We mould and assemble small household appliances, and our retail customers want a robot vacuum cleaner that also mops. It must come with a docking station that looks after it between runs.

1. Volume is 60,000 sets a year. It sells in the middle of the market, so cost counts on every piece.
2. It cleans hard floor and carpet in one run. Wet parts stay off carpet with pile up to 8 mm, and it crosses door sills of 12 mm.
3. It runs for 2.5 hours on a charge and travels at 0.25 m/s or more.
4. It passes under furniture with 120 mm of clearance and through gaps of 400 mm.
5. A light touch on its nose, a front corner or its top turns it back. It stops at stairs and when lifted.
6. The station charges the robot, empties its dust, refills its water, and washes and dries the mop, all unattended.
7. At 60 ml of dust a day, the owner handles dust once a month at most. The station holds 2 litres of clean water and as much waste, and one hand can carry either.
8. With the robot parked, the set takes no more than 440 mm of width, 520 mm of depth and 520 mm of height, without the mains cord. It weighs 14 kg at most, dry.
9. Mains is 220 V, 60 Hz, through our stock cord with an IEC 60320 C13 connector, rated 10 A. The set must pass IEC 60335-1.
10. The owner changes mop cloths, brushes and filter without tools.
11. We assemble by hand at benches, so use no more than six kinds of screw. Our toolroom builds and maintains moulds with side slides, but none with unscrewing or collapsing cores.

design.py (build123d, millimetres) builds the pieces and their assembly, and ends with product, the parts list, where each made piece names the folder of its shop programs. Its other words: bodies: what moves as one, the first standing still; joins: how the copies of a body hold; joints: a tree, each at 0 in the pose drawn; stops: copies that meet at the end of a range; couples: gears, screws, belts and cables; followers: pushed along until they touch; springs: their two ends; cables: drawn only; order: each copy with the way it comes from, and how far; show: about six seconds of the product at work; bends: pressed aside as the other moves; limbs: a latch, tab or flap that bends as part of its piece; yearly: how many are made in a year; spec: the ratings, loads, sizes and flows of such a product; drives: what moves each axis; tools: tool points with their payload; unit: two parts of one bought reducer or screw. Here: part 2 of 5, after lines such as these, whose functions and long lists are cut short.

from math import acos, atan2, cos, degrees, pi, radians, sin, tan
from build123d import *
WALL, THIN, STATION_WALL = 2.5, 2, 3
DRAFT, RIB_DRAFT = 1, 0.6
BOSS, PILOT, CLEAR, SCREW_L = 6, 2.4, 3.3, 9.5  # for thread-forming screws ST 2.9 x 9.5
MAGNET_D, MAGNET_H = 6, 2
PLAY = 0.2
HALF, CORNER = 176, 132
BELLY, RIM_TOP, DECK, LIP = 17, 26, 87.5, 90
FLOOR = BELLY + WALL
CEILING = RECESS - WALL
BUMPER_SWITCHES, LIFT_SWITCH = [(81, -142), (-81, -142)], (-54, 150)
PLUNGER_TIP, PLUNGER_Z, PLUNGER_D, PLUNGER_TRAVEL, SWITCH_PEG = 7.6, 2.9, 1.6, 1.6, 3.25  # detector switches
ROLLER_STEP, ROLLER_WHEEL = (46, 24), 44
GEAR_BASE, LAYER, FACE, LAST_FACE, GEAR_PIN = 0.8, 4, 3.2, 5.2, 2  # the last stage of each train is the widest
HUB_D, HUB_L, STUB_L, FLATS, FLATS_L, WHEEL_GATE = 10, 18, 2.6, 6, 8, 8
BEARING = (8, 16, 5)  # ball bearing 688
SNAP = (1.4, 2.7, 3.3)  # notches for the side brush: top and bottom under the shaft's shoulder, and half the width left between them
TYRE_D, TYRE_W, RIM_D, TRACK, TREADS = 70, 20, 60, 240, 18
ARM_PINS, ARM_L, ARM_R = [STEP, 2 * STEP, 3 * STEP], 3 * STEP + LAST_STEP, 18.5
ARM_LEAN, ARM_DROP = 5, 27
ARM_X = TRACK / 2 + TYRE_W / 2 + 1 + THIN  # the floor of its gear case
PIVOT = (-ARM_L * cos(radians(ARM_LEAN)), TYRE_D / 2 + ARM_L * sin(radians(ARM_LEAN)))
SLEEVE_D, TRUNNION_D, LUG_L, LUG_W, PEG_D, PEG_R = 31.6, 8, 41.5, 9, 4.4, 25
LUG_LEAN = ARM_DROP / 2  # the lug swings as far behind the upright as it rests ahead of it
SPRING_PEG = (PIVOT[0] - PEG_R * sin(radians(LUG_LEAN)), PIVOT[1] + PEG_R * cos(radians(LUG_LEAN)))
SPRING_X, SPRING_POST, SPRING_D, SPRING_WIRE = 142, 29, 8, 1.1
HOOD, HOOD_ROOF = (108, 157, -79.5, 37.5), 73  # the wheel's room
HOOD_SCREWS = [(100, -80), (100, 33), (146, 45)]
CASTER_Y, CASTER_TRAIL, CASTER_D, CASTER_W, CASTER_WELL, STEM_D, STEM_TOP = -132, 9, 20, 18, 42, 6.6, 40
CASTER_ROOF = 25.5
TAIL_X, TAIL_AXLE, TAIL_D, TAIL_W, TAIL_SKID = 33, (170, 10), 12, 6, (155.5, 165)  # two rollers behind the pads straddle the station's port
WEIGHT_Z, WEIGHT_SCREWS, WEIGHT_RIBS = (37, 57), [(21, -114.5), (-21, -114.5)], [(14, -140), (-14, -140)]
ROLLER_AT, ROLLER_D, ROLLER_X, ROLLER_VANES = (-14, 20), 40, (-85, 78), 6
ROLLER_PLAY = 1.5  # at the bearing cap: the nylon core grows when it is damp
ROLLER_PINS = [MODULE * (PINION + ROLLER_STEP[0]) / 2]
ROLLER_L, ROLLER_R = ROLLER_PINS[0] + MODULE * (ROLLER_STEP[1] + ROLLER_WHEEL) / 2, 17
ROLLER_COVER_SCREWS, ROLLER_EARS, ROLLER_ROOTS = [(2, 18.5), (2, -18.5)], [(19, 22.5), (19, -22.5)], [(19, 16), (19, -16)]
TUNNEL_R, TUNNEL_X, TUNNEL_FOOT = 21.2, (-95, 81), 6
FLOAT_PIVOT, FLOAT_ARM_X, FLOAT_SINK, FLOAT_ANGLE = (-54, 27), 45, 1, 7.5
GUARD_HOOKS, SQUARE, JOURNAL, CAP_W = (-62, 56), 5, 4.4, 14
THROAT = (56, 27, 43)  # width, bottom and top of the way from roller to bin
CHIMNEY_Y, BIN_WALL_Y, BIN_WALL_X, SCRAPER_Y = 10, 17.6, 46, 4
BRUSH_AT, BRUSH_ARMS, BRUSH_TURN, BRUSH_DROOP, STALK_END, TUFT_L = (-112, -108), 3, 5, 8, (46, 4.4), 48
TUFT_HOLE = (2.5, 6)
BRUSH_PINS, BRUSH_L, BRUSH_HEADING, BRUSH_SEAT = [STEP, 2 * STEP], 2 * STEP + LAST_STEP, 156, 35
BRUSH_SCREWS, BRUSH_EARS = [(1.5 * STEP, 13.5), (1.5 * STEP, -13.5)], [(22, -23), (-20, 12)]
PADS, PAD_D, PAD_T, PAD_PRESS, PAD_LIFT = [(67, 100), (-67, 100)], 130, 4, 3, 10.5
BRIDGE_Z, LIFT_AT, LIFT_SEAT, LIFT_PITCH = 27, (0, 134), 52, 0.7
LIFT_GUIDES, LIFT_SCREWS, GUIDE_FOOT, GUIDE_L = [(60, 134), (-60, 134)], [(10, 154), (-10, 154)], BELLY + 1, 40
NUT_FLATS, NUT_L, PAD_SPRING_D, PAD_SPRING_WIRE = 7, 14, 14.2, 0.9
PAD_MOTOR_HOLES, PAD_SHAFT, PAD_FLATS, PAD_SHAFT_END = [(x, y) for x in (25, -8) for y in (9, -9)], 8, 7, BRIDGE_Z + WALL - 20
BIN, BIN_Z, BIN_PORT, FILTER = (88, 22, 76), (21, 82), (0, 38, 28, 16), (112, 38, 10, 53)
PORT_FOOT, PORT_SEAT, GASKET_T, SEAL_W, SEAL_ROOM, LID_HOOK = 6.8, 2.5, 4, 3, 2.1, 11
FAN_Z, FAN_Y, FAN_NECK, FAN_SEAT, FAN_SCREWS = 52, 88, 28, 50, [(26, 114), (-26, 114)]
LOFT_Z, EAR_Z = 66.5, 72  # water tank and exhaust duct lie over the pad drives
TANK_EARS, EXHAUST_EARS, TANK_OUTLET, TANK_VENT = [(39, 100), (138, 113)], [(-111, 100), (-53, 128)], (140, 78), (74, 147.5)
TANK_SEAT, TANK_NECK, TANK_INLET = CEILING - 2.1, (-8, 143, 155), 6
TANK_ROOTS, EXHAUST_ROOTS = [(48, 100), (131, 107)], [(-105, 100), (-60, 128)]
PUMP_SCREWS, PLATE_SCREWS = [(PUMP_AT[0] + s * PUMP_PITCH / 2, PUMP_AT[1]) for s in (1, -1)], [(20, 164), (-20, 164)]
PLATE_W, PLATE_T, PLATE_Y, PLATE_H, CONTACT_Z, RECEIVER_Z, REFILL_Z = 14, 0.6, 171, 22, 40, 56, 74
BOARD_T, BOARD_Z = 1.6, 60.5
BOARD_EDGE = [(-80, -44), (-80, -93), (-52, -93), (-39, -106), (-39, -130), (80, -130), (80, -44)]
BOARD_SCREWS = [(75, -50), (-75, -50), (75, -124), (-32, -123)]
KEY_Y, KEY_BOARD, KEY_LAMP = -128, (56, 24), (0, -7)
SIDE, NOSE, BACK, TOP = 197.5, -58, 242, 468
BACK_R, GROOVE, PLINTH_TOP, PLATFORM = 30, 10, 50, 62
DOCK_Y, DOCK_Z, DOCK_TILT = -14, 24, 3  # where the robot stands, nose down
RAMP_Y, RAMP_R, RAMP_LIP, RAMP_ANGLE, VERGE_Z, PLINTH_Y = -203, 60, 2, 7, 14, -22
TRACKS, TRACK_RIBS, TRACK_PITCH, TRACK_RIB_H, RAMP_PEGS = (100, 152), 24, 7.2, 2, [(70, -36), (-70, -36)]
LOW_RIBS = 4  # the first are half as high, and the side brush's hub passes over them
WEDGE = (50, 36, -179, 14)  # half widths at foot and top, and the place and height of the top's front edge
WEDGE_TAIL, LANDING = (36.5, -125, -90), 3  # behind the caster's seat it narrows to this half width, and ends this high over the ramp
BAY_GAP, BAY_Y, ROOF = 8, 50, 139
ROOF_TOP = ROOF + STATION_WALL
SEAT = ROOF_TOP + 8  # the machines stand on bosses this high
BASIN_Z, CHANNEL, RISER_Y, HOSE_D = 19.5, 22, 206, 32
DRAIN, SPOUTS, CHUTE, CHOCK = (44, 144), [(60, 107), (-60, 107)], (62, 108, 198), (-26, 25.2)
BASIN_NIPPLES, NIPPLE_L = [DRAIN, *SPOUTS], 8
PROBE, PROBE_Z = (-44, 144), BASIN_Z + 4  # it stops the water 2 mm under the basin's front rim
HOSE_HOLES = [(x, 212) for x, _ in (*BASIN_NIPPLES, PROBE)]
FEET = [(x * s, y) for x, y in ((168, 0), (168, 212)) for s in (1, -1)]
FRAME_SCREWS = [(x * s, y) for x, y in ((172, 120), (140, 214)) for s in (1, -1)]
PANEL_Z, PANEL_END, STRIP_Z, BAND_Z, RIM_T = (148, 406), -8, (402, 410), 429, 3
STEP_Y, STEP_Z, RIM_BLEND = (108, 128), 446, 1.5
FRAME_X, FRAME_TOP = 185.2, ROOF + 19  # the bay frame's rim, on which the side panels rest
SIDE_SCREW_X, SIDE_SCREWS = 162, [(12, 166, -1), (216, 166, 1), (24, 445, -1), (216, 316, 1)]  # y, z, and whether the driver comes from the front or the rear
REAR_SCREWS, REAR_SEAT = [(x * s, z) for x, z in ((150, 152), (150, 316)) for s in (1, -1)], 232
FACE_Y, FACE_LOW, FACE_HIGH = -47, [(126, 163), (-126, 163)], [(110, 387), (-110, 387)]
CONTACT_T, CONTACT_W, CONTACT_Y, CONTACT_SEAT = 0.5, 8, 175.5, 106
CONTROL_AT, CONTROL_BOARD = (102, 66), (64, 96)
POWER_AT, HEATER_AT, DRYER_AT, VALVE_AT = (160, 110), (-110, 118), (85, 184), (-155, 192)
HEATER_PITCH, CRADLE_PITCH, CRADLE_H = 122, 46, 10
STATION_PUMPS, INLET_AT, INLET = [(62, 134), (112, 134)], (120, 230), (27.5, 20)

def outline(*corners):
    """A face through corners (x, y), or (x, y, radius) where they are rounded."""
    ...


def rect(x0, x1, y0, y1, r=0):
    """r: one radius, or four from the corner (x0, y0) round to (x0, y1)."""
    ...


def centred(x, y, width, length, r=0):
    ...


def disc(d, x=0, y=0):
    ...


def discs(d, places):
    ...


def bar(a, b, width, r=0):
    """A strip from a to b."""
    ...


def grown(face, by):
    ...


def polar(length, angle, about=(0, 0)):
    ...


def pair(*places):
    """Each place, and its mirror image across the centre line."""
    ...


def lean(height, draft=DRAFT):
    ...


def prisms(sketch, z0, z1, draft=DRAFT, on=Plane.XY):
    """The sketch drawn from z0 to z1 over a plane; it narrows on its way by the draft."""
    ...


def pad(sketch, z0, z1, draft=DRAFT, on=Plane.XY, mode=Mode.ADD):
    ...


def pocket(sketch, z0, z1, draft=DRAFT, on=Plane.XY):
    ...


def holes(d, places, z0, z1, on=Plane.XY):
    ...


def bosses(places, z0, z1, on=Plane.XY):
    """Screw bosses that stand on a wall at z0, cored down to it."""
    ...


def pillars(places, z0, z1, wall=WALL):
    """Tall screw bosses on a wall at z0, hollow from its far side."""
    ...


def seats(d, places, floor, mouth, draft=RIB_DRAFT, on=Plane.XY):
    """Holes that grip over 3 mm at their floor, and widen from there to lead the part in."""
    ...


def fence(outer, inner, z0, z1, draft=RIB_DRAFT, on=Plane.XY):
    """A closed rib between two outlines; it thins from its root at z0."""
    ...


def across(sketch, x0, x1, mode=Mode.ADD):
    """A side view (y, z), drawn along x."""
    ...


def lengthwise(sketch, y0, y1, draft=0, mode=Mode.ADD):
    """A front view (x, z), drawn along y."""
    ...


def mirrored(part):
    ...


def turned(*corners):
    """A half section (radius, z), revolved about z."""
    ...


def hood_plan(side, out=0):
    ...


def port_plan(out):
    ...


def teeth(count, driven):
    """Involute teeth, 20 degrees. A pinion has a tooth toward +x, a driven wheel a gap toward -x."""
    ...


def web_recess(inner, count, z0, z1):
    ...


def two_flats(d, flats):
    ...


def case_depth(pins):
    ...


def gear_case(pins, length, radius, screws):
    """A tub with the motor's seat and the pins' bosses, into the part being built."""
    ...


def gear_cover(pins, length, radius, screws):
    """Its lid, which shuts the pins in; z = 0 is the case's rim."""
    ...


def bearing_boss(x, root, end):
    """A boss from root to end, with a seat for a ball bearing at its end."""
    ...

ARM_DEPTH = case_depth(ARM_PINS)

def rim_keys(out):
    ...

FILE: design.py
def make_tyre():
    with BuildPart() as tyre:
        pad(disc(TYRE_D), -TYRE_W / 2, TYRE_W / 2, 0)
        chamfer(tyre.edges().filter_by(GeomType.CIRCLE), 1)
        for way in (1, -1):
            pocket([Rot(0, 0, (k + way / 4) * 360 / TREADS) * centred(TYRE_D / 2, 0, 4, 3.6, 0.6) for k in range(TREADS)], way * TYRE_W / 2, way, 0)
        pocket([disc(RIM_D - 1.6), *rim_keys(0)], -TYRE_W / 2, TYRE_W / 2, 0)
    return tyre.part


SPRING_L = SPRING_POST - SPRING_PEG[0] - PEG_D


def make_wheel_spring():
    """A tension spring between the arm's peg and the chassis' post."""
    with BuildPart() as spring:
        pad(disc(SPRING_D), 0, SPRING_L, 0)
        holes(SPRING_D - 2 * SPRING_WIRE, [(0, 0)], 0, SPRING_L)
    return spring.part


def lug_reach(z):
    """How far behind the pivot the lug stands at this height when the wheel hangs free, and ahead of it when it bears the robot."""
    return lean(z - PIVOT[1], LUG_LEAN) + LUG_W / 2 / cos(radians(LUG_LEAN))


# The lug presses the switch only in the last 1.2 of the wheel's 26.4 mm of drop.
DROP_SWITCH = (ARM_X - 0.5, PIVOT[0] + lug_reach(HOOD_ROOF + THIN + PLUNGER_Z + PLUNGER_D / 2) + PLUNGER_TIP - PLUNGER_TRAVEL, HOOD_ROOF + THIN)


def make_left_wheel_hood():
    x0, x1, y0, y1 = HOOD
    seat, top, post = PIVOT[1], HOOD_ROOF + THIN, [(SPRING_X, SPRING_POST)]
    with BuildPart() as hood:
        pad(hood_plan(1, THIN), seat, top, RIB_DRAFT)
        pad([bar((x, y), (x + 7, y), 9, 1) if x < x0 else bar((x, y), (x, y - 7), 9, 1) for x, y in HOOD_SCREWS] + discs(9, HOOD_SCREWS), seat, seat + WALL, 0)
        pocket(hood_plan(1), seat, HOOD_ROOF, RIB_DRAFT)
        holes(CLEAR, HOOD_SCREWS, seat, seat + WALL)
        across(disc(SLEEVE_D + 0.4, *PIVOT), x0 - 3, x0 + 1, Mode.SUBTRACT)
        across(disc(TRUNNION_D + 0.4, *PIVOT), x1 - 1, x1 + 3, Mode.SUBTRACT)
        stop_z = TYRE_D / 2 + ARM_R / cos(radians(ARM_LEAN)) + 0.1
        pad(rect(ARM_X + ARM_DEPTH - 2.5, x1 + 0.5, -1, 2), HOOD_ROOF, stop_z, RIB_DRAFT)  # the arm rests against this rib
        pocket(rect(ARM_X - THIN - 1, ARM_X + 2, PIVOT[0] - lug_reach(top) - 1.8, PIVOT[0] + lug_reach(top)), HOOD_ROOF, top, 0)  # and its lug against this slot's end when it drops
        pad(discs(1.94, [(DROP_SWITCH[0] + x, DROP_SWITCH[1]) for x, in pair((SWITCH_PEG,))]), top, top + 3, 0)
        pad(discs(8.4, post), HOOD_ROOF, SPRING_PEG[1] + SPRING_D / 2 + PLAY)  # props the spring's post, and traps the hook
        pocket(discs(PEG_D + 0.3, post), SPRING_PEG[1] + SPRING_D / 2 + PLAY, top)
    return hood.part


def make_right_wheel_hood():
    return mirrored(make_left_wheel_hood())


def make_caster_fork():
    axle, under, cheek = (-CASTER_TRAIL, CASTER_D / 2), CASTER_ROOF - 0.6 - WALL, CASTER_W / 2 + 0.3
    with BuildPart() as fork:
        pad(disc(CASTER_WELL - 2), under, under + WALL, 0)
        pad(disc(STEM_D + 4), under + WALL, CASTER_ROOF, 0)
        pad(disc(STEM_D), CASTER_ROOF, STEM_TOP + 0.3, RIB_DRAFT)
        pocket(disc(PILOT), STEM_TOP + 0.3, under + WALL, RIB_DRAFT)
        with BuildPart() as cheeks:
            pad([centred(x, 0, 3, 2 * CASTER_D) for x, in pair((cheek + 1.3,))], under, 0, RIB_DRAFT)
            across(outline((axle[0] - 6.5, under), (axle[0] - 5, 4.5, 4), (axle[0] + 4, 4.5, 4), (12, under)), -CASTER_W, CASTER_W, Mode.INTERSECT)
        across(disc(2.94, *axle), -CASTER_W, CASTER_W, Mode.SUBTRACT)
    return fork.part


def make_caster_roller():
    r, w = CASTER_D / 2, CASTER_W / 2
    half = [(1.7, w), (3.4, w), (3.6, 1), (r - 3.4, 1), (r - 3.2, w), (r - 1.6, w)]
    with BuildPart() as roller:
        add(turned(*half, (r + 0.13, 0, 8), *((x, -z) for x, z in reversed(half)), (1.6, 0)))
    return roller.part


def make_tail_roller():
    """It hangs clear of the floor. On the ramp's wedge it lifts the tail, while the sprung wheels stay down and drive."""
    r, w = TAIL_D / 2, TAIL_W / 2
    half = [(1.65, w), (2.9, w), (3, 1), (r - 1.8, 1), (r - 1.7, w), (r - 0.6, w), (r - 0.05, w - 0.6)]
    with BuildPart() as roller:
        add(turned(*half, (r, 0), *((x, -z) for x, z in reversed(half)), (1.6, 0)))
    return roller.part


WEIGHT_HALF = [(41, -108.5, 3), (41, -132, 3), (25, -132, 3), (25, -145, 3)]
WEIGHT_PLAN = outline(*WEIGHT_HALF, *((-x, y, r) for x, y, r in reversed(WEIGHT_HALF)))
WEIGHT_HOLES = [disc(12.4, 0, CASTER_Y), disc(10.4, *BOARD_SCREWS[3]), *discs(CLEAR, WEIGHT_SCREWS)]
WEIGHT_SINKS = discs(7, WEIGHT_SCREWS)


def make_nose_weight():
    """It balances the fan, the pad drives, water and wet pads, so that the caster stays down when the pads are lifted."""
    with BuildPart() as weight:
        pad(WEIGHT_PLAN, *WEIGHT_Z, 0)
        pocket(WEIGHT_HOLES, *WEIGHT_Z, 0)
        pocket(WEIGHT_SINKS, WEIGHT_Z[1], WEIGHT_Z[0] + WALL, 0)
    return weight.part


# ---------------------------------------------------------------- robot: roller unit
ROLLER_DEPTH = case_depth(ROLLER_PINS)
ROLLER_CASE_X = TUNNEL_X[1] + THIN
FLANGE_W = 25.5
GUARD_LIP = [(ROLLER_AT[0] - FLANGE_W - 3, TUNNEL_FOOT - THIN), (-57.5, BELLY - 2.5)]
GUARD_BEVEL = (48, -32)  # half its width, and where it starts: it lies level when the unit floats over the ramp's wedge


def floated(y, z):
    """Where a point of the roller unit lies when that is lifted to its stop."""
    return polar(z - FLOAT_PIVOT[1], 90 + FLOAT_ANGLE, polar(y - FLOAT_PIVOT[0], FLOAT_ANGLE, FLOAT_PIVOT))


def tunnel(radius, foot):
    y, z = ROLLER_AT
    flare = lean(z - foot, 2)
    return outline((y - radius - flare, foot), (y + radius + flare, foot), (y + radius - lean(radius, 2), z + radius, radius - 1), (y - radius + lean(radius, 2), z + radius, radius - 1))


def throat(out=0):
    return rect(-THROAT[0] / 2 - out, THROAT[0] / 2 + out, THROAT[1] - out, THROAT[2] + out, 3 + out)


def roller_ears():
    return [(ROLLER_AT[0] + y, ROLLER_AT[1] + ROLLER_L - x) for x, y in ROLLER_EARS]


def make_roller_housing():
    (x0, x1), (y, z), foot = TUNNEL_X, ROLLER_AT, TUNNEL_FOOT
    with BuildPart() as housing:
        across(tunnel(TUNNEL_R + THIN, foot), x0 - 1, x1)
        pad(rect(x0 - 0.6, x1 + 2, y - 40, y + 40), foot, 60, RIB_DRAFT, mode=Mode.INTERSECT)
        pad(centred(0, (y - THIN + CHIMNEY_Y) / 2, THROAT[0] + 12, CHIMNEY_Y - y + THIN, 3), foot, THROAT[2] + 5, RIB_DRAFT)
        pad([centred(x, y, 14, 2 * FLANGE_W, 1) for x in GUARD_HOOKS], foot, foot + 8, RIB_DRAFT)  # the guard's hooks catch on these
        with BuildPart() as arms:
            pad([rect(x - 2, x + 2, -70, y) for x, in pair((FLOAT_ARM_X,))], foot, 40, RIB_DRAFT)
            py, pz = FLOAT_PIVOT
            across(outline((py - 5, pz - 5, 4), (y - 26, FLOOR + 1), (y - 24, foot), (y - 20, foot), (y - 20, pz + 8), (py - 4.6, pz + 5, 4)), x0, x1, Mode.INTERSECT)
        ears, ear_z = [y + side * (ROLLER_EARS[0][1] - 3) for side in (1, -1)], roller_ears()[0][1]
        pad([centred(x1 - 4, ear, 10, 12.4) for ear in ears], foot, ear_z + 3.2, RIB_DRAFT)
        tip = BIN[1] + 4
        heel = FLOOR + lean(tip - FLOAT_PIVOT[0], FLOAT_SINK)
        rest = outline((y, foot), (y + 24, foot), (y + 26, heel), (tip, heel), (tip, heel + 3), (y, heel + 3))  # lands on the chassis when the roller hangs free
        add(prisms(rest, x0, x0 + 6, 0, Plane.YZ)[0] & prisms(rect(x0 + 2, x0 + 5.4, y, y + 60), foot, 40, RIB_DRAFT)[0])
        pocket(rect(x1, x1 + 2, y - 40, y + 40), 0, 60, 0)
        room = prisms(tunnel(TUNNEL_R, foot), x0, x1, 0, Plane.YZ)[0] & prisms(rect(x0 + THIN - 0.4, x1 - THIN + 0.2, y - 40, y + 40), foot, 60, RIB_DRAFT)[0]
        add(room, mode=Mode.SUBTRACT)
        pocket([centred(x1 - 4.5, ear, 5.4, 9) for ear in ears], foot, ear_z - 3, RIB_DRAFT)
        pocket([centred(x1 - 4.5, y + side * 17.3, 5.4, 4.6) for side in (1, -1)], foot, ear_z + 1.2, RIB_DRAFT)
        pocket(centred(0, (y + CHIMNEY_Y - THIN) / 2, THROAT[0] + 8, CHIMNEY_Y - THIN - y, 1.5), foot, THROAT[2] + 3, RIB_DRAFT)
        lengthwise(throat(), CHIMNEY_Y - 4, CHIMNEY_Y + 1, mode=Mode.SUBTRACT)
        across(cap_shape(0.15, foot - 1), x0 - 2, x0 + 3, Mode.SUBTRACT)
        across(disc(HUB_D + 1, y, z), x1 - 3, x1, Mode.SUBTRACT)
        across(discs(PILOT - 0.1, roller_ears()), x1 - 8.2, x1, Mode.SUBTRACT)
        across(disc(2.97, *FLOAT_PIVOT), x0, x1, Mode.SUBTRACT)
    return housing.part


def cap_shape(out, foot):
    (y, z), half = ROLLER_AT, CAP_W / 2 + out
    return outline((y - half - lean(z - foot, 2), foot), (y + half + lean(z - foot, 2), foot), (y + half - lean(half, 2), z + half, 3), (y - half + lean(half, 2), z + half, 3))


def make_bearing_cap():
    x = TUNNEL_X[0]
    with BuildPart() as cap:
        across(cap_shape(0, TUNNEL_FOOT), x - 0.6, x + 2.4)
        pad(disc(JOURNAL + 4.6, *ROLLER_AT), x + 2.4, ROLLER_X[0] - ROLLER_PLAY, RIB_DRAFT, Plane.YZ)
        seats(JOURNAL + 0.25, [ROLLER_AT], x - 0.6, ROLLER_X[0] - ROLLER_PLAY, on=Plane.YZ)
    return cap.part


def hook_windows():
    return [centred(x, ROLLER_AT[0] + way * (FLANGE_W - 0.75), 9, 2) for x in GUARD_HOOKS for way in (1, -1)]


def make_roller_guard():
    (x0, x1), y, top = TUNNEL_X, ROLLER_AT[0], TUNNEL_FOOT
    with BuildPart() as guard:
        pad(rect(x0 - 3.5, x1 - 0.3, y - FLANGE_W - 3, y + FLANGE_W + 3, 3), top - THIN, top, 0)
        pad(centred(x0 - 1.8, y, 2, CAP_W, 0.5), top, top + 8, RIB_DRAFT)  # keeps the bearing cap in
        (root, low), (tip, high) = GUARD_LIP
        across(outline((root + 0.5, low), (root, low), (tip, high), (tip, high + 1.5), (tip + 1.1, high + 1.5), (root + 0.5, top)), x0, x1 - 4)  # rides over sills, and is its handle
        half, start = GUARD_BEVEL
        across(outline((root + 4, top), (root + 3, top + 1), (root - 2, top + 1), (root - 1, top)), -half, half)  # keeps the wall over the bevel
        across(outline((start, low), (tip, low), (tip, low + lean(start - tip, FLOAT_ANGLE))), -half, half, Mode.SUBTRACT)
        pocket(rect(ROLLER_X[0] - ROLLER_PLAY - 0.7, ROLLER_X[1] + 0.5, y - 15, SCRAPER_Y, 1), top - THIN, top, 0)
        for way in (1, -1):
            hook = [(0.25, 0), (1.6, 0), (1.4, 11), (0.3, 11), (-0.6, 8.9), (-0.6, 8.62), (0.1, 7.79)]  # a return ramp of 40 degrees lets it go
            for x in GUARD_HOOKS:
                blade = prisms(outline(*((y + way * (FLANGE_W + u), top + v) for u, v in hook)), x - 4, x + 4, 0, Plane.YZ)[0]
                add(blade & prisms(centred(x, y, 8, 90), top, top + 12, RIB_DRAFT)[0])
        pocket(hook_windows(), top - THIN, top, 0)
        pad([centred(x0 + 2.9, y + v, 2, 6, 0.5) for v in (13, -13)], top, top + 3, 0)  # these locate it in the housing
    return guard.part


def scraper_section():
    """A clip that grips the guard's rear rail, and a blade from it down to the floor, as (y, z)."""
    y, top, low = SCRAPER_Y, TUNNEL_FOOT - 0.1, TUNNEL_FOOT - THIN + 0.1
    return [(y - 6, 0.1), (y - 5, 0.1), (y - 0.8, low - 1.1), (y + 4, low - 1.1), (y + 4, low), (y, low), (y, top), (y + 3, top), (y + 3, top + 1.1), (y - 1, top + 1.1), (y - 1, low + 0.4)]


SCRAPER_X = (ROLLER_X[0], ROLLER_X[1] - 0.5)


def make_scraper():
    """It shuts the slot behind the roller, and ramps grit up into it."""
    with BuildPart() as scraper:
        across(outline(*scraper_section()), *SCRAPER_X)
    return scraper.part


def diamond(side):
    return Rot(0, 0, 45) * centred(0, 0, side, side, 0.6)


def make_roller_core():
    """Along x, about the roller's axis."""
    x0, x1 = ROLLER_X
    with BuildPart() as core:
        for way in (1, -1):
            pad(rect(x0, x1, -10, 10), 0, way * 1.3, 0)
            pad(rect(x0, x1, -1.3, 1.3), 0, way * 10, RIB_DRAFT)
        across(disc(JOURNAL), x0 - 9.6, x0 + 1)
        across(diamond(SQUARE), x1 - 1, x1 + 7)
    return core.part


def make_roller_sleeve():
    """Its vanes run in a V, which draws the dirt to the middle."""
    (x0, x1), middle = ROLLER_X, sum(ROLLER_X) / 2
    with BuildPart() as sleeve:
        across(disc(23), x0, x1)
        vane = outline((11, -0.9), (ROLLER_D / 2 - 0.02, -0.6), (ROLLER_D / 2 - 0.02, 0.6), (11, 0.9))
        half = Solid.make_loft([(Pos(0, 0, (x1 - middle) * k / 8) * Rot(0, 0, 5 * k) * vane).outer_wire() for k in range(9)], ruled=True)
        add([Plane.YZ.offset(middle) * Rot(0, 0, k * 360 / ROLLER_VANES + 10) * each for k in range(ROLLER_VANES) for each in (half, half.mirror(Plane.XY))])
        across([disc(18), centred(0, 0, 19.8, 2.6), centred(0, 0, 2.6, 19.8)], x0, x1, Mode.SUBTRACT)
    return sleeve.part


def make_roller_gear_case():
    with BuildPart() as case:
        gear_case(ROLLER_PINS, ROLLER_L, ROLLER_R, ROLLER_COVER_SCREWS)
        pad(ear_shapes(ROLLER_EARS, ROLLER_ROOTS), -THIN, 0, 0)
        holes(CLEAR, ROLLER_EARS, -THIN, 0)
        holes(HUB_D + 0.3, [(ROLLER_L, 0)], -THIN, 0)
    return case.part


def make_roller_gear_cover():
    with BuildPart() as cover:
        gear_cover(ROLLER_PINS, ROLLER_L, ROLLER_R, ROLLER_COVER_SCREWS)
        holes(HUB_D + 0.3, [(ROLLER_L, 0)], 0, THIN)
    return cover.part


def make_roller_gear():
    """z = 0 lies on the floor of its case."""
    low, high = GEAR_BASE + LAYER, GEAR_BASE + LAYER + LAST_FACE
    with BuildPart() as gear:
        pad(teeth(ROLLER_WHEEL, True), low, high, 0)
        web_recess(HUB_D / 2 + 1, ROLLER_WHEEL, high, low + THIN)
        pad(disc(HUB_D + 1.4), high, high + 0.4, 0)
        pad(disc(HUB_D), high, ROLLER_DEPTH + THIN, 0)
        pad(disc(HUB_D + 1.4), low, PLAY, RIB_DRAFT)
        pad(disc(HUB_D), PLAY, -THIN - 2.6, 0)
        pocket(diamond(SQUARE + 0.25), -THIN - 2.6, 4, RIB_DRAFT)
        pocket(disc(6), ROLLER_DEPTH + THIN, 6)
    return gear.part


BELLOWS_CREST = (CHIMNEY_Y + BIN_WALL_Y) / 2


def make_bellows():
    """Buttoned into the roller housing and into the bin's wall. Its fold takes up the roller's float, so that its lip stays put on the bin."""
    y, crest, wall, lip = CHIMNEY_Y - PLAY, BELLOWS_CREST, BIN_WALL_Y, BIN[1] + 0.9
    skin = lambda *sections: [Plane.XZ.offset(-at) * throat(out) for out, at in sections]
    with BuildPart() as bellows:
        lengthwise(throat(0.8), y - THIN - 1.2, y - THIN - PLAY)
        lengthwise(throat(0.1), y - THIN - PLAY, y)
        loft(skin((1.5, y), (7, crest - 0.6), (7, crest + 0.6), (2.3, wall)), ruled=True)
        lengthwise(throat(1.6), wall, wall + THIN)
        loft(skin((2.3, wall + THIN), (4.5, lip)), ruled=True)
        loft(skin((-1, y - THIN - 1.2), (-1, y), (5.8, crest), (0.4, wall), (0.4, wall + THIN), (3.3, lip)), ruled=True, mode=Mode.SUBTRACT)
    return bellows.part


def make_bin_wall():
    """It stands between the roller unit and the bin; the deck keeps it down."""
    with BuildPart() as wall:
        lengthwise(rect(-BIN_WALL_X, BIN_WALL_X, FLOOR, CEILING - PLAY, 2), BIN_WALL_Y, BIN_WALL_Y + THIN)
        lengthwise(throat(1.5), BIN_WALL_Y, BIN_WALL_Y + THIN, mode=Mode.SUBTRACT)
    return wall.part


# ---------------------------------------------------------------- robot: side brush
BRUSH_DEPTH = case_depth(BRUSH_PINS)
BRUSH_GEAR_Z = GEAR_BASE + LAYER * len(BRUSH_PINS) + LAST_FACE
BRUSH_BEARING_Z = BRUSH_GEAR_Z + HUB_L + BEARING[2]
BRUSH_CASE_Z = BRUSH_SEAT + THIN + BRUSH_DEPTH


def make_brush_gear_case():
    with BuildPart() as case:
        gear_case(BRUSH_PINS, BRUSH_L, ARM_R, BRUSH_SCREWS)
        fence(disc(HUB_D + 4.4, BRUSH_L), disc(HUB_D + 0.4, BRUSH_L), 0, BRUSH_GEAR_Z - LAST_FACE - 0.4)
    return case.part


def make_brush_gear_cover():
    with BuildPart() as cover:
        gear_cover(BRUSH_PINS, BRUSH_L, ARM_R, BRUSH_SCREWS)
        bearing_boss(BRUSH_L, THIN, BRUSH_BEARING_Z - BRUSH_DEPTH)
        pad(discs(8, BRUSH_EARS) + [bar((x, y), (x * 0.7 if x < 0 else x, y * 0.7), 8) for x, y in BRUSH_EARS], 0, THIN, 0)
        holes(CLEAR, BRUSH_EARS, 0, THIN)
    return cover.part


STALKS = [Rot(0, 0, BRUSH_TURN + k * 360 / BRUSH_ARMS) * Pos(STALK_END[0], 0, STALK_END[1]) * Rot(0, 90 + BRUSH_DROOP, 0) for k in range(BRUSH_ARMS)]


def brush_blank():
    """Hub and stalks."""
    top = BRUSH_CASE_Z - BRUSH_BEARING_Z
    web = top - FLATS_L
    with BuildPart() as blank:
        add(turned((0, web - THIN), (9, web - THIN), (12, web + 2), (11.6, top - 2), (9.6, top - 2), (9.4, web + 1.5), (6.3, web + 1.5), (6, top - 1), (HUB_D / 2, top - 1), (HUB_D / 2, top), (0, top)))
        pocket(two_flats(BEARING[0], FLATS + 0.1), top, web, RIB_DRAFT)
        # two tongues snap into the shaft's notches; their slopes of 45 degrees let go at a pull
        edge = top - SNAP[1]
        pocket([centred(x, 0, 5.6, 5.2) for x, in pair((5.6,))], top, web, RIB_DRAFT)
        pocket([centred(x, 0, 1.6, 4) for x, in pair((4.3,))], web - THIN, web, 0)
        tongue = [(5.1, web - 0.5), (6.4, web - 0.5), (6.4, top - 1.2), (4.35, top - 1.2), (3.55, edge + 0.7), (3.55, edge + 0.38), (5.1, edge - 1.17)]
        blade = prisms(outline(*tongue), -1.8, 1.8, 0, Plane.XZ)[0]
        add([blade, mirrored(blade)])
        stalk = turned((0, -36), (1.9, -36), (1.7, -9), (2.2, -7), (2.2, 1), (0, 1))
        add([place * stalk for place in STALKS])
        pad(disc(2 * STALK_END[0]), 0, top, 0, mode=Mode.INTERSECT)
    return blank.part


def make_side_brush():
    """A tuft of bristles is set in each stalk's end."""
    d, depth = TUFT_HOLE
    with BuildPart() as brush:
        add(brush_blank())
        add([place * turned((0, -depth - 0.3 * d), (d / 2, -depth), (d / 2, 1), (0, 1)) for place in STALKS], mode=Mode.SUBTRACT)
    return brush.part


# ---------------------------------------------------------------- robot: mop pads and water
def pad_motor_screws():
    return [(x + s * u, y + s * v) for x, y in PADS for s in [x / abs(x)] for u, v in PAD_MOTOR_HOLES]

def make_pad_bridge():
    top, sleeve, stop, (x, y) = BRIDGE_Z + WALL, GUIDE_FOOT + GUIDE_L - PAD_LIFT, LIFT_SEAT - PAD_LIFT, PADS[0]
    half = [(x - 19, y + 22, 3), (x - 19, y - 16, 3), (x + 33, y - 16, 3), (x + 33, y + 18, 6), (x + 4, y + 45, 6)]
    with BuildPart() as bridge:
        pad(outline(*half, *((-u, v, r) for u, v, r in reversed(half))), BRIDGE_Z, top, 0)
        pad([bar((-x + 12, v), (x - 12, v), 1.8) for v in (y + 24.5, y + 43)] + [bar((u, y - 15), (u, y + 25), 1.8) for u, in pair((x - 17.3,))], top, top + 8, RIB_DRAFT)
        pad(discs(8.6, LIFT_GUIDES), top, sleeve, RIB_DRAFT)
        pad(disc(12, *LIFT_AT), top, stop)
        pad(rect(LIFT_SWITCH[0] - 0.9, LIFT_SWITCH[0] + 0.9, y + 44, LIFT_SWITCH[1] + 2), BRIDGE_Z, top, 0)  # flag for the switch
        seats(4.2, LIFT_GUIDES[:1], BRIDGE_Z, sleeve)
        pocket(centred(*LIFT_GUIDES[1], 5.8, 4.64, 2.3), sleeve, BRIDGE_Z, RIB_DRAFT)  # the second guide runs in a slot
        pocket(Pos(*LIFT_AT) * hexagon(NUT_FLATS + 0.7, 0.5), BRIDGE_Z, stop, RIB_DRAFT)  # the nut slides in here, and only lifts
        pocket(discs(11, PADS) + discs(3.4, pad_motor_screws()), BRIDGE_Z, top, 0)
    return bridge.part


PAD_SPRING_L = LIFT_SEAT - BRIDGE_Z - WALL


def make_pad_spring():
    """With the bridge's weight it presses the pads on the floor with 6 N, wherever that lies within 3 mm."""
    with BuildPart() as spring:
        pad(disc(PAD_SPRING_D), 0, PAD_SPRING_L, 0)
        holes(PAD_SPRING_D - 2 * PAD_SPRING_WIRE, [(0, 0)], 0, PAD_SPRING_L)
    return spring.part


def hexagon(flats, r):
    return outline(*((*polar(flats / 2 / cos(pi / 6), angle), r) for angle in range(0, 360, 60)))


def make_pad_carrier():
    top = PAD_T + THIN
    with BuildPart() as carrier:
        pad(disc(PAD_D - 8), PAD_T, top, 0)
        add(turned((14.5, PAD_T), (14.6, 1.5), (16.4, 1.5), (16.5, PAD_T)))  # centres the pad
        pad(disc(12.6), top, BRIDGE_Z - 1, RIB_DRAFT)
        pocket(hexagon(PAD_FLATS + 0.5, 0.5), BRIDGE_Z - 1, PAD_SHAFT_END, RIB_DRAFT)
        holes(MAGNET_D + 0.1, [(0, 0)], PAD_T, PAD_SHAFT_END)
        pocket([Rot(0, 0, k * 45) * centred(40, 0, 20, 8, 3.9) for k in range(8)], PAD_T, top, 0)  # water passes to the cloth
    return carrier.part


def make_mop_pad():
    with BuildPart() as cloth:
        pad(disc(PAD_D), 0, PAD_T, 0)
        holes(34, [(0, 0)], 0, PAD_T)
    return cloth.part


def ear_shapes(ears, roots):
    return discs(8, ears) + [bar(ear, root, 8) for ear, root in zip(ears, roots)]


def loft_ears(ears, roots):
    pad(ear_shapes(ears, roots), EAR_Z, EAR_Z + WALL, 0)
    holes(CLEAR, ears, EAR_Z, EAR_Z + WALL)


WATER_TANK = outline((93, 52, 4), (154, 52, 4), (148, 90, 10), (110, 134, 10), (72, TANK_NECK[2], 10), (TANK_NECK[0], TANK_NECK[2], 4), (*TANK_NECK[:2], 4), (46, TANK_NECK[1], 4), (46, 85, 4), (93, 85, 4))


def make_water_tank():
    """It stands on the chassis with its hoses. The refill valve is pushed into its neck from outside, once the deck is on."""
    top, nipples = TANK_SEAT, [TANK_OUTLET, TANK_VENT]
    with BuildPart() as tank:
        pad(WATER_TANK, top, LOFT_Z)
        loft_ears(TANK_EARS, TANK_ROOTS)
        pocket(grown(WATER_TANK, -1.6), top, LOFT_Z + 1.6)
        pad(disc(4.2, *TANK_VENT), LOFT_Z + 1.6, top - 2, RIB_DRAFT)  # vent and overflow
        pad(discs(3.4, nipples), LOFT_Z, LOFT_Z - 6, RIB_DRAFT)
        pocket(discs(1.9, nipples), top - 2, LOFT_Z - 6, RIB_DRAFT)
        lengthwise(disc(TANK_INLET, 0, REFILL_Z), TANK_NECK[2] - 3, TANK_NECK[2], mode=Mode.SUBTRACT)
    return tank.part


def make_water_tank_lid():
    with BuildPart() as lid:
        pad(WATER_TANK, TANK_SEAT, TANK_SEAT + 1.6, 0)
        fence(grown(WATER_TANK, -1.7), grown(WATER_TANK, -2.9), TANK_SEAT, TANK_SEAT - 1.5, 0)
    return lid.part


# ---------------------------------------------------------------- robot: bin and air
def bin_plan(inset=0):
    return rect(inset - BIN[0], BIN[0] - inset, BIN[1] + inset, BIN[2] - inset, 6 - inset)


def filter_window(out=0):
    return centred(0, FILTER[3], FILTER[0] - 8 + 2 * out, FILTER[1] - 8 + 2 * out, 3 + out)


FILTER_Y, BIN_MIDDLE = BIN[2] - THIN - 0.75 * GASKET_T, sum(BIN[1:]) / 2


def make_dust_bin():
    (low, high), rear, front = BIN_Z, BIN[2] - THIN, FILTER_Y - FILTER[2]
    with BuildPart() as bin_:
        pad(bin_plan(), high, low, RIB_DRAFT)
        pad([centred(x, BIN_MIDDLE, 1.8, 10, 0.4) for x, in pair((BIN[0],))], high, high - LID_HOOK, RIB_DRAFT)  # the lid's hooks catch under these
        pocket(bin_plan(THIN), high, low + THIN, RIB_DRAFT)
        for x, in pair((FILTER[0] / 2 + 1.4,)):  # the filter slides down between these
            pad([rect(x - 1.2, x + 1.2, front - 2.3, rear + 0.6), centred(x * 0.96, front - 1.1, 6, 2.4)], low + THIN, high - 6, RIB_DRAFT)
        pad([rect(x - 0.8, x + 0.8, front, rear + 0.2) for x in (-40, 0, 40)], low + THIN, FILTER[3] - FILTER[1] / 2, RIB_DRAFT)
        lengthwise(throat(), BIN[1], BIN[1] + 3, mode=Mode.SUBTRACT)
        lengthwise(filter_window(), rear - 0.6, BIN[2], mode=Mode.SUBTRACT)
        pocket(centred(*BIN_PORT, 2), low, low + THIN, 0)
    return bin_.part


def lid_windows():
    return [centred(x, BIN_MIDDLE, 2, 9) for x, in pair((BIN[0] + 0.25,))]


def make_bin_lid():
    seat = BIN_Z[1]
    with BuildPart() as lid:
        pad([bin_plan(), centred(0, BIN_MIDDLE, 2 * BIN[0] + 6, 15, 2)], seat, seat + THIN, 0)
        fence(bin_plan(THIN + SEAL_ROOM - 0.03), bin_plan(THIN + SEAL_ROOM + 1.3), seat, seat - 4.5)
        hook = [(1.25, 0), (2.7, 0), (2.45, LID_HOOK + 3), (1.3, LID_HOOK + 3), (0.2, LID_HOOK + 0.6), (0.2, LID_HOOK), (1.1, LID_HOOK)]
        blade = prisms(outline(*((BIN[0] + u, seat - v) for u, v in hook)), 0, -BIN[2], 0, Plane.XZ)[0] & prisms(centred(BIN[0], BIN_MIDDLE, 8, 8), seat, seat - LID_HOOK - 4, RIB_DRAFT)[0]
        add([blade, mirrored(blade)])
        pocket(lid_windows(), seat, seat + THIN, 0)
        grips = [centred(x, 43, 22, 24, 6) for x, in pair((16,))]  # finger holds
        pad([grown(grip, THIN) for grip in grips], seat, seat - 12, 3)
        pocket(grips, seat + THIN, seat - 10, 3)
        pad([centred(x, FILTER_Y - FILTER[2] / 2, 1.4, 7, 0.5) for x, in pair((40,))], seat, FILTER[3] + FILTER[1] / 2, RIB_DRAFT)  # these hold the filter down
    return lid.part


def foam_ring(outer, inner, thickness):
    """Drawn as cut; where it sits it is squeezed by a quarter to a third."""
    with BuildPart() as ring:
        pad(outer, 0, thickness, 0)
        pocket(inner, 0, thickness, 0)
    return ring.part


def make_bin_seal():
    return foam_ring(bin_plan(THIN + SEAL_ROOM - SEAL_W), bin_plan(THIN + SEAL_ROOM), 3)


def make_inlet_flap():
    with BuildPart() as flap:
        pad(throat(3), 0, 1, 0)
    return flap.part


def make_emptying_flap():
    with BuildPart() as flap:
        pad(centred(0, 0, BIN_PORT[2] + 5, BIN_PORT[3] + 7, 2), 0, 1, 0)
    return flap.part


DUCT_Y = BIN[2] + 0.6 * GASKET_T


def make_fan_duct():
    with BuildPart() as duct:
        lengthwise(filter_window(4), DUCT_Y, DUCT_Y + 5, DRAFT)
        lengthwise(disc(FAN_NECK + 4, 0, FAN_Z), DUCT_Y + 3, FAN_Y, DRAFT)
        lengthwise(filter_window(1), DUCT_Y, DUCT_Y + 3, DRAFT, Mode.SUBTRACT)
        seats(FAN_NECK + 0.1, [(0, FAN_Z)], -FAN_Y, -DUCT_Y, on=Plane.XZ)
    return duct.part


def make_duct_gasket():
    """One lies between bin and duct, and one behind the filter."""
    return foam_ring(filter_window(4), filter_window(), GASKET_T)


EXHAUST = outline((-42, 86, 2), (-42, 110, 2), (-58, 110, 2), (-60, 166, 2), (-106, 151, 2), (-106, 86, 14))
FOAM_AT, FOAM_TURN, FOAM = (-81.5, 151.5), 18, (38, 12, 14)
EXHAUST_MOUTHS = [rect(-46, -40, 89.4, 106.6), Pos(*FOAM_AT) * Rot(0, 0, FOAM_TURN) * rect(-20, 21, 0, 14)]


def make_exhaust_duct():
    """A trough that the deck closes; its end is open to the slots."""
    with BuildPart() as duct:
        pad(EXHAUST, CEILING, LOFT_Z)
        loft_ears(EXHAUST_EARS, EXHAUST_ROOTS)
        pocket(grown(EXHAUST, -1.6), CEILING, LOFT_Z + 1.6)
        pocket(EXHAUST_MOUTHS, CEILING, LOFT_Z + 1.6)
    return duct.part


def make_silencer_foam():
    with BuildPart() as foam:
        pad(centred(0, 0, FOAM[0], FOAM[2], 1), -FOAM[1] / 2, FOAM[1] / 2, 0)
    return foam.part


# ---------------------------------------------------------------- circuit boards, bare
def board(edge, places, d=3.2):
    with BuildPart() as bare:
        pad(outline(*edge), 0, BOARD_T, 0)
        holes(d, places, 0, BOARD_T)
    return bare.part


def corners_of(width, length):
    return [(x * width / 2, y * length / 2) for x, y in ((-1, -1), (1, -1), (1, 1), (-1, 1))]


CONTROL_SCREWS = corners_of(CONTROL_BOARD[0] - 10, CONTROL_BOARD[1] - 10)


def make_main_board():
    return board([(x, y, 2) for x, y in BOARD_EDGE], BOARD_SCREWS)


def make_key_board():
    return board([(x, y, 2) for x, y in corners_of(*KEY_BOARD)], [KEY_LAMP], 2.1)


def make_control_board():
    return board([(x, y, 2) for x, y in corners_of(*CONTROL_BOARD)], CONTROL_SCREWS)


# ---------------------------------------------------------------- station: ramp and plinth
BAY_R, BAY_BACK = CORNER + BAY_GAP, DOCK_Y + HALF + BAY_GAP


def dock_level(y):
    """The plane on which the docked robot stands."""
    return DOCK_Z + lean(y - DOCK_Y, DOCK_TILT)


def ramp_level(y):
    return RAMP_LIP + lean(y - RAMP_Y, RAMP_ANGLE)


def landing_level(y):
    """At its top the ramp flattens, and its ribs end in the docked robot's plane."""
    return dock_level(y) - LANDING


def under(level, y0, y1, down=0):
    """All that lies under a sloping level."""
    return prisms(outline((y0, -10), (y1, -10), (y1, level(y1) - down), (y0, level(y0) - down)), -SIDE - 5, SIDE + 5, 0, Plane.YZ)[0]


def verges(down=0):
    """Beside the wheel tracks the floor falls to a flat verge."""
    x, z = TRACKS[1] + 15 - 0.41 * down, VERGE_Z - down
    return [prisms(outline((s * x, z), (s * (SIDE + 9), z), (s * (SIDE + 9), z + 25), (s * (x - 25), z + 25)), -BACK, -RAMP_Y + 5, 0, Plane.XZ)[0] for s in (1, -1)]


def ramp_body(inset):
    """The wedge's top seats the caster, and runs on to the plinth as the tail rollers' way."""
    foot, top, edge, brow = WEDGE
    step = brow - ramp_level(edge)
    flank = lambda z: foot - (z + 1.2 * inset) * (foot - top) / step
    section = outline((-flank(-step), -step), (flank(-step), -step), (flank(2 * step), 2 * step), (-flank(2 * step), 2 * step))
    wedge = Pos(0, RAMP_Y, RAMP_LIP) * Rot(RAMP_ANGLE, 0, 0) * prisms(section, 5, RAMP_Y, 0, Plane.XZ)[0]
    wedge &= under(lambda y: RAMP_LIP + (y - RAMP_Y - 1) * (brow - RAMP_LIP) / (edge - RAMP_Y - 1), RAMP_Y, 0, 1.1 * inset)
    wedge &= under(ramp_level, RAMP_Y, 0, inset - step)
    wedge &= under(dock_level, RAMP_Y, 0, inset)
    narrow, y0, y1 = WEDGE_TAIL
    half = [(foot + 5 - inset, RAMP_Y - 1), (foot + 5 - inset, y0), (narrow - inset, y1), (narrow - inset, 0)]
    wedge &= prisms(outline(*half, *((-x, y) for x, y in reversed(half))), -1, 30)[0]
    slope = (under(ramp_level, RAMP_Y - 1, 0, inset) & under(landing_level, RAMP_Y - 1, 0, inset)).cut(*verges(inset)) + wedge
    return slope & prisms(rect(inset - SIDE, SIDE - inset, RAMP_Y + inset, PLINTH_Y - 0.4 - inset, (RAMP_R - inset, RAMP_R - inset, 1, 1)), 0, 30)[0]


def make_ramp():
    with BuildPart() as ramp:
        add(ramp_body(0))
        add(ramp_body(STATION_WALL), mode=Mode.SUBTRACT)
        ribs = [rect(x - 0.9, x + 0.9, RAMP_Y + 30, PLINTH_Y - 2) for x, in pair((18,), (110,), (142,))] + [rect(2 - SIDE, SIDE - 2, y - 0.9, y + 0.9) for y in (-125, -75)]
        inside = ramp_body(1)
        add([rib & inside for rib in prisms(ribs, 26, 0, RIB_DRAFT)] + [socket & inside for socket in prisms(discs(10, RAMP_PEGS), 26, 3.6)])
        pocket(discs(6.4, RAMP_PEGS), 3.6, 17.6)
        places = [RAMP_Y + 5 + k * TRACK_PITCH for k in range(TRACK_RIBS)]
        treads = [(y, min(ramp_level(y) + (TRACK_RIB_H / 2 if k < LOW_RIBS else TRACK_RIB_H), dock_level(y))) for k, y in enumerate(places)]
        for y, crest in [*treads, CHOCK]:  # the last chocks the docked robot's tyres
            root = min(ramp_level(y), landing_level(y)) - 0.5
            tread = outline((y - 1.5, root), (y + 1.5, root), (y + 0.6, crest), (y - 0.6, crest))
            add([prisms(tread, s * TRACKS[0], s * TRACKS[1], 0, Plane.YZ)[0] for s in (1, -1)])
        pocket([centred(x, PLINTH_Y, 17, 10) for x, _ in RAMP_PEGS], 0, 3.8)
        pocket([centred(x, PLINTH_Y, 30, 54) for x, in pair((SIDE,))], 0, VERGE_Z - STATION_WALL)  # finger holds
        pocket(discs(8, pair((186, -34))), VERGE_Z, VERGE_Z - 0.8, 0)
    return ramp.part


def bay_plan(out=0):
    return rect(-HALF - BAY_GAP - out, HALF + BAY_GAP + out, RAMP_Y, BAY_BACK + out, (0, 0, BAY_R + out, BAY_R + out))


def basin_plan(out=0):
    x, front, back, bight = 137 + out, 17 - out, 155 + out, 50 - out
    return outline((-x, front, 60 + out), (-48 + out / 2, front, 10 + out), (-26 + out / 2, bight, 10 - out), (26 - out / 2, bight, 10 - out), (48 - out / 2, front, 10 + out), (x, front, 60 + out), (x, back, 68 + out), (-x, back, 68 + out))


def plinth_body(inset):
    x, step = SIDE - inset, SIDE - GROOVE - 0.7 * inset
    body = prisms(rect(-x, x, PLINTH_Y + inset, BACK - inset, (1, 1, BACK_R - inset, BACK_R - inset)), 1, PLINTH_TOP - inset, RIB_DRAFT)[0]
    cheek = outline((PLINTH_Y - 1, 0), (BACK, 0), (BACK, PLINTH_TOP + 1), (BAY_Y + 1.2 + 0.4 * inset, PLINTH_TOP + 1 - inset), (12 + 0.4 * inset, 17.5 - inset), (PLINTH_Y - 1, VERGE_Z - inset + 0.2))
    bay = prisms(bay_plan(inset), PLATFORM + 1, 5, RIB_DRAFT)[0]
    floor = under(dock_level, PLINTH_Y - 1, BACK, inset).cut(*verges(inset)) & body & bay
    body &= prisms(cheek, -SIDE - 1, SIDE + 1, 0, Plane.YZ)[0]
    body += prisms(rect(-step, step, BAY_Y + 12 + inset, BACK - GROOVE - inset, (0, 0, BACK_R - GROOVE - inset, BACK_R - GROOVE - inset)), PLINTH_TOP - inset - 2, PLATFORM - inset, RIB_DRAFT)[0]
    body = body - (bay - under(lambda y: 8, RAMP_Y, BACK)) + floor
    chute = rect(CHUTE[0] - inset, CHUTE[1] + inset, 120, CHUTE[2] + inset, 4 + inset)
    return body.cut(*prisms(basin_plan(inset), 36, BASIN_Z - inset, 2), *prisms(chute, PLATFORM + 1, 38 - inset))


def channel_plan(out=0):
    return rect(-CHANNEL - out, CHANNEL + out, 8 - out, RISER_Y + 18 + out, 8 + out)


DOCK_PORT = Pos(0, DOCK_Y + BIN_PORT[1])


def nipples(places, root):
    """Hose nipples that hang from the level root, with a bead as high as the mould can strip."""
    add([Pos(x, y, root) * turned((0, 0), (3.3, 0), (3.22, -5), (3.42, -5.6), (3.4, -6.4), (2.9, -NIPPLE_L), (0, -NIPPLE_L)) for x, y in places])


def make_plinth():
    with BuildPart() as plinth:
        add(plinth_body(0))
        add(plinth_body(STATION_WALL), mode=Mode.SUBTRACT)
        inside = plinth_body(1)
        channel = prisms(channel_plan(2.9), PLATFORM, 3.2, RIB_DRAFT)[0] - prisms(channel_plan(1.2), 3.2, PLATFORM, RIB_DRAFT)[0]
        feet = [a - b for a, b in zip(prisms(discs(13, FEET), PLATFORM, 2, RIB_DRAFT), prisms(discs(8.6, FEET), 2, PLATFORM, RIB_DRAFT))]
        ribs = prisms([rect(x - 1, x + 1, PLINTH_Y + 2, 105) for x, in pair((TRACK / 2,))] + [rect(2 - SIDE, SIDE - 2, y - 1, y + 1) for y in (-10,)], 36, 1, RIB_DRAFT)
        add([each & inside for each in [channel, *feet, *ribs]])
        pad([rect(x - 8, x + 8, y - 8, PLINTH_Y + 1, (6, 6, 0, 0)) for x, y in RAMP_PEGS], 1, 3.5, 0)  # tongues for the ramp
        pad(discs(6, RAMP_PEGS), 3.5, 13)
        pocket(discs(2.8, RAMP_PEGS), 1, 11)
        pad(disc(HOSE_D + 0.2, 0, RISER_Y), PLATFORM, PLATFORM + 14, RIB_DRAFT)
        pocket(disc(HOSE_D - 4, 0, RISER_Y), PLATFORM - STATION_WALL, PLATFORM + 14, RIB_DRAFT)
        add(prisms(DOCK_PORT * port_plan(10), dock_level(0) - 0.5, 36, 3)[0] & under(dock_level, 0, BACK, -PORT_SEAT))  # the port's seal lies on this
        pocket(DOCK_PORT * port_plan(3), 18, 36, 0)
        nipples(BASIN_NIPPLES, BASIN_Z - STATION_WALL)
        holes(8, [PROBE], BASIN_Z - STATION_WALL, BASIN_Z)
        spout_top = dock_level(SPOUTS[0][1]) - 2  # the wash water wells up against the pads
        pad(discs(6.4, SPOUTS), BASIN_Z, spout_top, 2)
        pocket(discs(3.7, BASIN_NIPPLES), BASIN_Z - STATION_WALL - NIPPLE_L, spout_top)
        corner = (HALF - CORNER, DOCK_Y + HALF - CORNER)
        stops = prisms([bar(polar(CORNER + gap, angle, corner), polar(BAY_R + 1.5, angle, corner), 2.4, 1.1) for angle, gap in ((15, -0.2), (40, -0.8), (50, -0.8))], dock_level(60) - 1, PLATFORM - 2, RIB_DRAFT)
        add(stops + [mirrored(stop) for stop in stops])  # these centre the robot within 2 mm before it meets the nozzle
        pocket(discs(CLEAR, FRAME_SCREWS) + discs(10, HOSE_HOLES), PLATFORM - STATION_WALL, PLATFORM, 0)
    return plinth.part


def make_channel_cover():
    with BuildPart() as cover:
        pad(channel_plan(2.4), 1.2, 3.2, 0)
        fence(channel_plan(1), channel_plan(-0.4), 3.2, 4.7, 0)
    return cover.part


def make_port_seal():
    return foam_ring(port_plan(9.5), port_plan(3), 6)


TRAY_FLOOR = BASIN_Z + 1 + THIN


def make_wash_tray():
    low, centre = TRAY_FLOOR - THIN, (PADS[0][0], DOCK_Y + PADS[0][1])
    with BuildPart() as tray:
        pad(basin_plan(-1.2), TRAY_FLOOR + 2, low, 0)
        pocket(basin_plan(-3.2), TRAY_FLOOR + 2, TRAY_FLOOR, 0)
        pad(discs(3, pair(centre, (8, 100), *(polar(45, angle, centre) for angle in range(20, 360, 120)))), low, BASIN_Z, 0)  # the water runs to the drain between these feet
        ribs = [bar(polar(22, angle, centre), polar(60, angle + 12, centre), 1.8, 0.6) for angle in range(15, 360, 60)]
        ribs = [rib & under(dock_level, 0, BACK) for rib in prisms(ribs, TRAY_FLOOR, 36, RIB_DRAFT)]
        add(ribs + [mirrored(rib) for rib in ribs])  # the pads are scrubbed on these
        holes(2, pair(*((DRAIN[0] + u, DRAIN[1] - v) for u in (-4, 0, 4, 8) for v in (2, 6, 10))), low, TRAY_FLOOR)
        holes(7.4, SPOUTS, low, TRAY_FLOOR)
        holes(9.5, [PROBE], low, TRAY_FLOOR)
    return tray.part


# ---------------------------------------------------------------- station: frame and skin
def unit_screws(at, pitch, turned_=False):
    return [(at[0] + s * pitch / 2 * (not turned_), at[1] + s * pitch / 2 * turned_) for s in (1, -1)]


CRADLE_SCREWS, HEATER_SCREWS = unit_screws(HEATER_AT, CRADLE_PITCH, True), unit_screws(HEATER_AT, HEATER_PITCH)
UNIT_SCREWS = unit_screws(POWER_AT, 160, True) + unit_screws(DRYER_AT, 72) + unit_screws(VALVE_AT, 34) + [p for at in STATION_PUMPS for p in unit_screws(at, 38)]
CONTROL_POSTS = [(CONTROL_AT[0] + x, CONTROL_AT[1] + y) for x, y in CONTROL_SCREWS]
CONTACT_SCREWS = [(x, CONTACT_Y + 7) for x, _ in PLATE_SCREWS]


def docked(x, y, z):
    """A point of the robot, in the station."""
    return [x, *polar(z, 90 + DOCK_TILT, polar(y, DOCK_TILT, (DOCK_Y, DOCK_Z)))]


def lugs(screws, y, way, root):
    """Lugs that stand on the level root, for screws along y that come from the side way."""
    for x, z in screws:
        up = 1 if z > root else -1
        out = lean(abs(z - root), RIB_DRAFT)
        pad(centred(x, y - way * 4.5, 5.4 + 2 * out, 9 + 2 * out, 1), root, z + up * 3.4, RIB_DRAFT)
    lengthwise(discs(PILOT - 0.1, screws), y + way, y - way * 10, mode=Mode.SUBTRACT)


def make_bay_frame():
    edge, posts = FRAME_X + lean(FRAME_TOP - ROOF, RIB_DRAFT), UNIT_SCREWS + CRADLE_SCREWS + CONTROL_POSTS
    with BuildPart() as frame:
        pad(rect(-edge, edge, 0.2, REAR_SEAT, (1, 1, 20, 20)), ROOF, FRAME_TOP, RIB_DRAFT)
        pocket(rect(WALL - edge, edge - WALL, -5, REAR_SEAT - WALL, (0, 0, 18, 18)), FRAME_TOP, ROOF_TOP, RIB_DRAFT)
        # the bay's wall, and the chute for the drying air behind it
        foot = PLATFORM + PLAY
        behind = prisms(rect(-SIDE + GROOVE, SIDE - GROOVE, BAY_Y, BACK), ROOF, foot, RIB_DRAFT)[0]
        wall = prisms([bay_plan(2.6), rect(-SIDE, SIDE, 0, BAY_Y + 3.2), rect(CHUTE[0] - 2.6, CHUTE[1] + 2.6, 100, CHUTE[2] + 2.6, 6)], ROOF, foot, RIB_DRAFT)
        chute = prisms(rect(CHUTE[0] - 0.2, CHUTE[1] + 0.2, 100, CHUTE[2] + 0.2, 4), foot, ROOF, RIB_DRAFT)[0] - wall[0]
        add((wall[0].fuse(*wall[1:]) & behind).cut(*prisms(bay_plan(0.2), foot, ROOF, RIB_DRAFT), chute))
        pocket([centred(x, BAY_BACK, CONTACT_W + 3, 12) for x, _ in CONTACT_SCREWS], foot, 80)
        lengthwise([disc(8, 0, docked(0, HALF, z)[2]) for z in (RECEIVER_Z, REFILL_Z)], BAY_BACK - 2, BAY_BACK + 4, mode=Mode.SUBTRACT)
        pillars(FRAME_SCREWS, ROOF, PLATFORM, STATION_WALL)
        pillars(CONTACT_SCREWS, ROOF, CONTACT_SEAT, STATION_WALL)
        bosses(posts, ROOF_TOP, SEAT)
        pocket(discs(PILOT - 0.2, posts), ROOF_TOP, ROOF_TOP - 1.2, 0)
        for y, z, way in SIDE_SCREWS[:2]:
            lugs(pair((SIDE_SCREW_X, z)), y - way * PLAY, way, ROOF_TOP)
        lugs(REAR_SCREWS[:2], REAR_SEAT - 0.3, 1, ROOF_TOP)
        lugs(FACE_LOW, 0.6, -1, ROOF_TOP)
        pocket([disc(HOSE_D + 6, 0, RISER_Y), disc(22.4, *DRYER_AT), *discs(10, HOSE_HOLES), *discs(12, pair((40, 186))), disc(7, 0, BAY_BACK + 8.6)], ROOF, ROOF_TOP, 0)
    return frame.part


def make_heater_cradle():
    """It keeps the heater's hot ears off the bay frame."""
    screws = unit_screws((0, 0), HEATER_PITCH)
    with BuildPart() as cradle:
        pad([centred(0, 0, HEATER_PITCH + 10, 18, 6), centred(0, 0, 12, CRADLE_PITCH + 10, 5)], 0, WALL, 0)
        bosses(screws, WALL, CRADLE_H)
        pocket(discs(PILOT - 0.2, screws), WALL, WALL - 1.2, 0)
        pad([centred(x, 0, THIN, 16, 0.8) for x, in pair((50,))], 0, ROOF_TOP - SEAT, RIB_DRAFT)  # feet
        holes(CLEAR, unit_screws((0, 0), CRADLE_PITCH, True), 0, WALL)
    return cradle.part


def make_right_side_panel():
    top, low, inner = TOP - RIM_T, STEP_Z - RIM_T, SIDE - STATION_WALL
    foot, back = PLATFORM + PLAY, BACK - BACK_R
    with BuildPart() as panel:
        pad(rect(0, SIDE, 0, BACK, (0, 0, BACK_R, 0)), foot, top, 0)
        pocket([rect(-1, inner, -1, BACK - STATION_WALL, (0, 0, BACK_R - STATION_WALL, 0)), rect(-1, SIDE - BACK_R + 2, 0, BACK)], foot, top, 0)
        across(outline((0, ROOF - 2), (BAY_Y + 12, foot), (BACK + 1, foot), (BACK + 1, low), (STEP_Y[1] - 0.8, low, 5), (STEP_Y[0] - 0.8, top, 2), (0, top)), 0, SIDE, Mode.INTERSECT)
        flange = outline((0, top), (0, ROOF - 2), (BAY_Y + 12, foot), (back, foot), (back, foot + THIN), (BAY_Y + 13, foot + THIN), (THIN, ROOF - 1), (THIN, top))
        pad(flange, inner, SIDE - GROOVE + 0.2, RIB_DRAFT, Plane.YZ)
        pad([rect(y - 0.7, y + 0.7, 170, 430) for y in (70, 150)] + [rect(4, back, z - 0.7, z + 0.7) for z in (230, 370)], inner, inner - 4, RIB_DRAFT, Plane.YZ)
        # a ledge bears the tanks' weight on the bay frame's rim; ribbed tabs take screws that are driven from the open front and rear
        pad(rect(32, 196, FRAME_TOP - 0.1, FRAME_TOP + WALL), inner, FRAME_X - WALL, RIB_DRAFT, Plane.YZ)
        pad([rect(y - 0.9, y + 0.9, FRAME_TOP - 12, FRAME_TOP + 1) for y in (40, 114, 188)], inner, FRAME_X + 0.3, RIB_DRAFT, Plane.YZ)
        for y, z, way in SIDE_SCREWS:
            root, tip = inner + 0.5, SIDE_SCREW_X - 5
            pad(centred(y + way * WALL / 2, z, WALL + 2 * lean(root - SIDE_SCREW_X, RIB_DRAFT), 14, 0.6), root, tip, RIB_DRAFT, Plane.YZ)
            gusset = prisms(outline((root, y + way), (root, y - way * 17), (SIDE_SCREW_X + 5, y), (SIDE_SCREW_X + 5, y + way)), z - 2, z + 2, 0)[0]
            add(gusset & prisms(centred(y, z, 40, THIN), root, tip, RIB_DRAFT, Plane.YZ)[0])
            lengthwise(disc(CLEAR, SIDE_SCREW_X, z), y - way, y + way * 4, mode=Mode.SUBTRACT)
    return panel.part


def make_left_side_panel():
    return mirrored(make_right_side_panel())
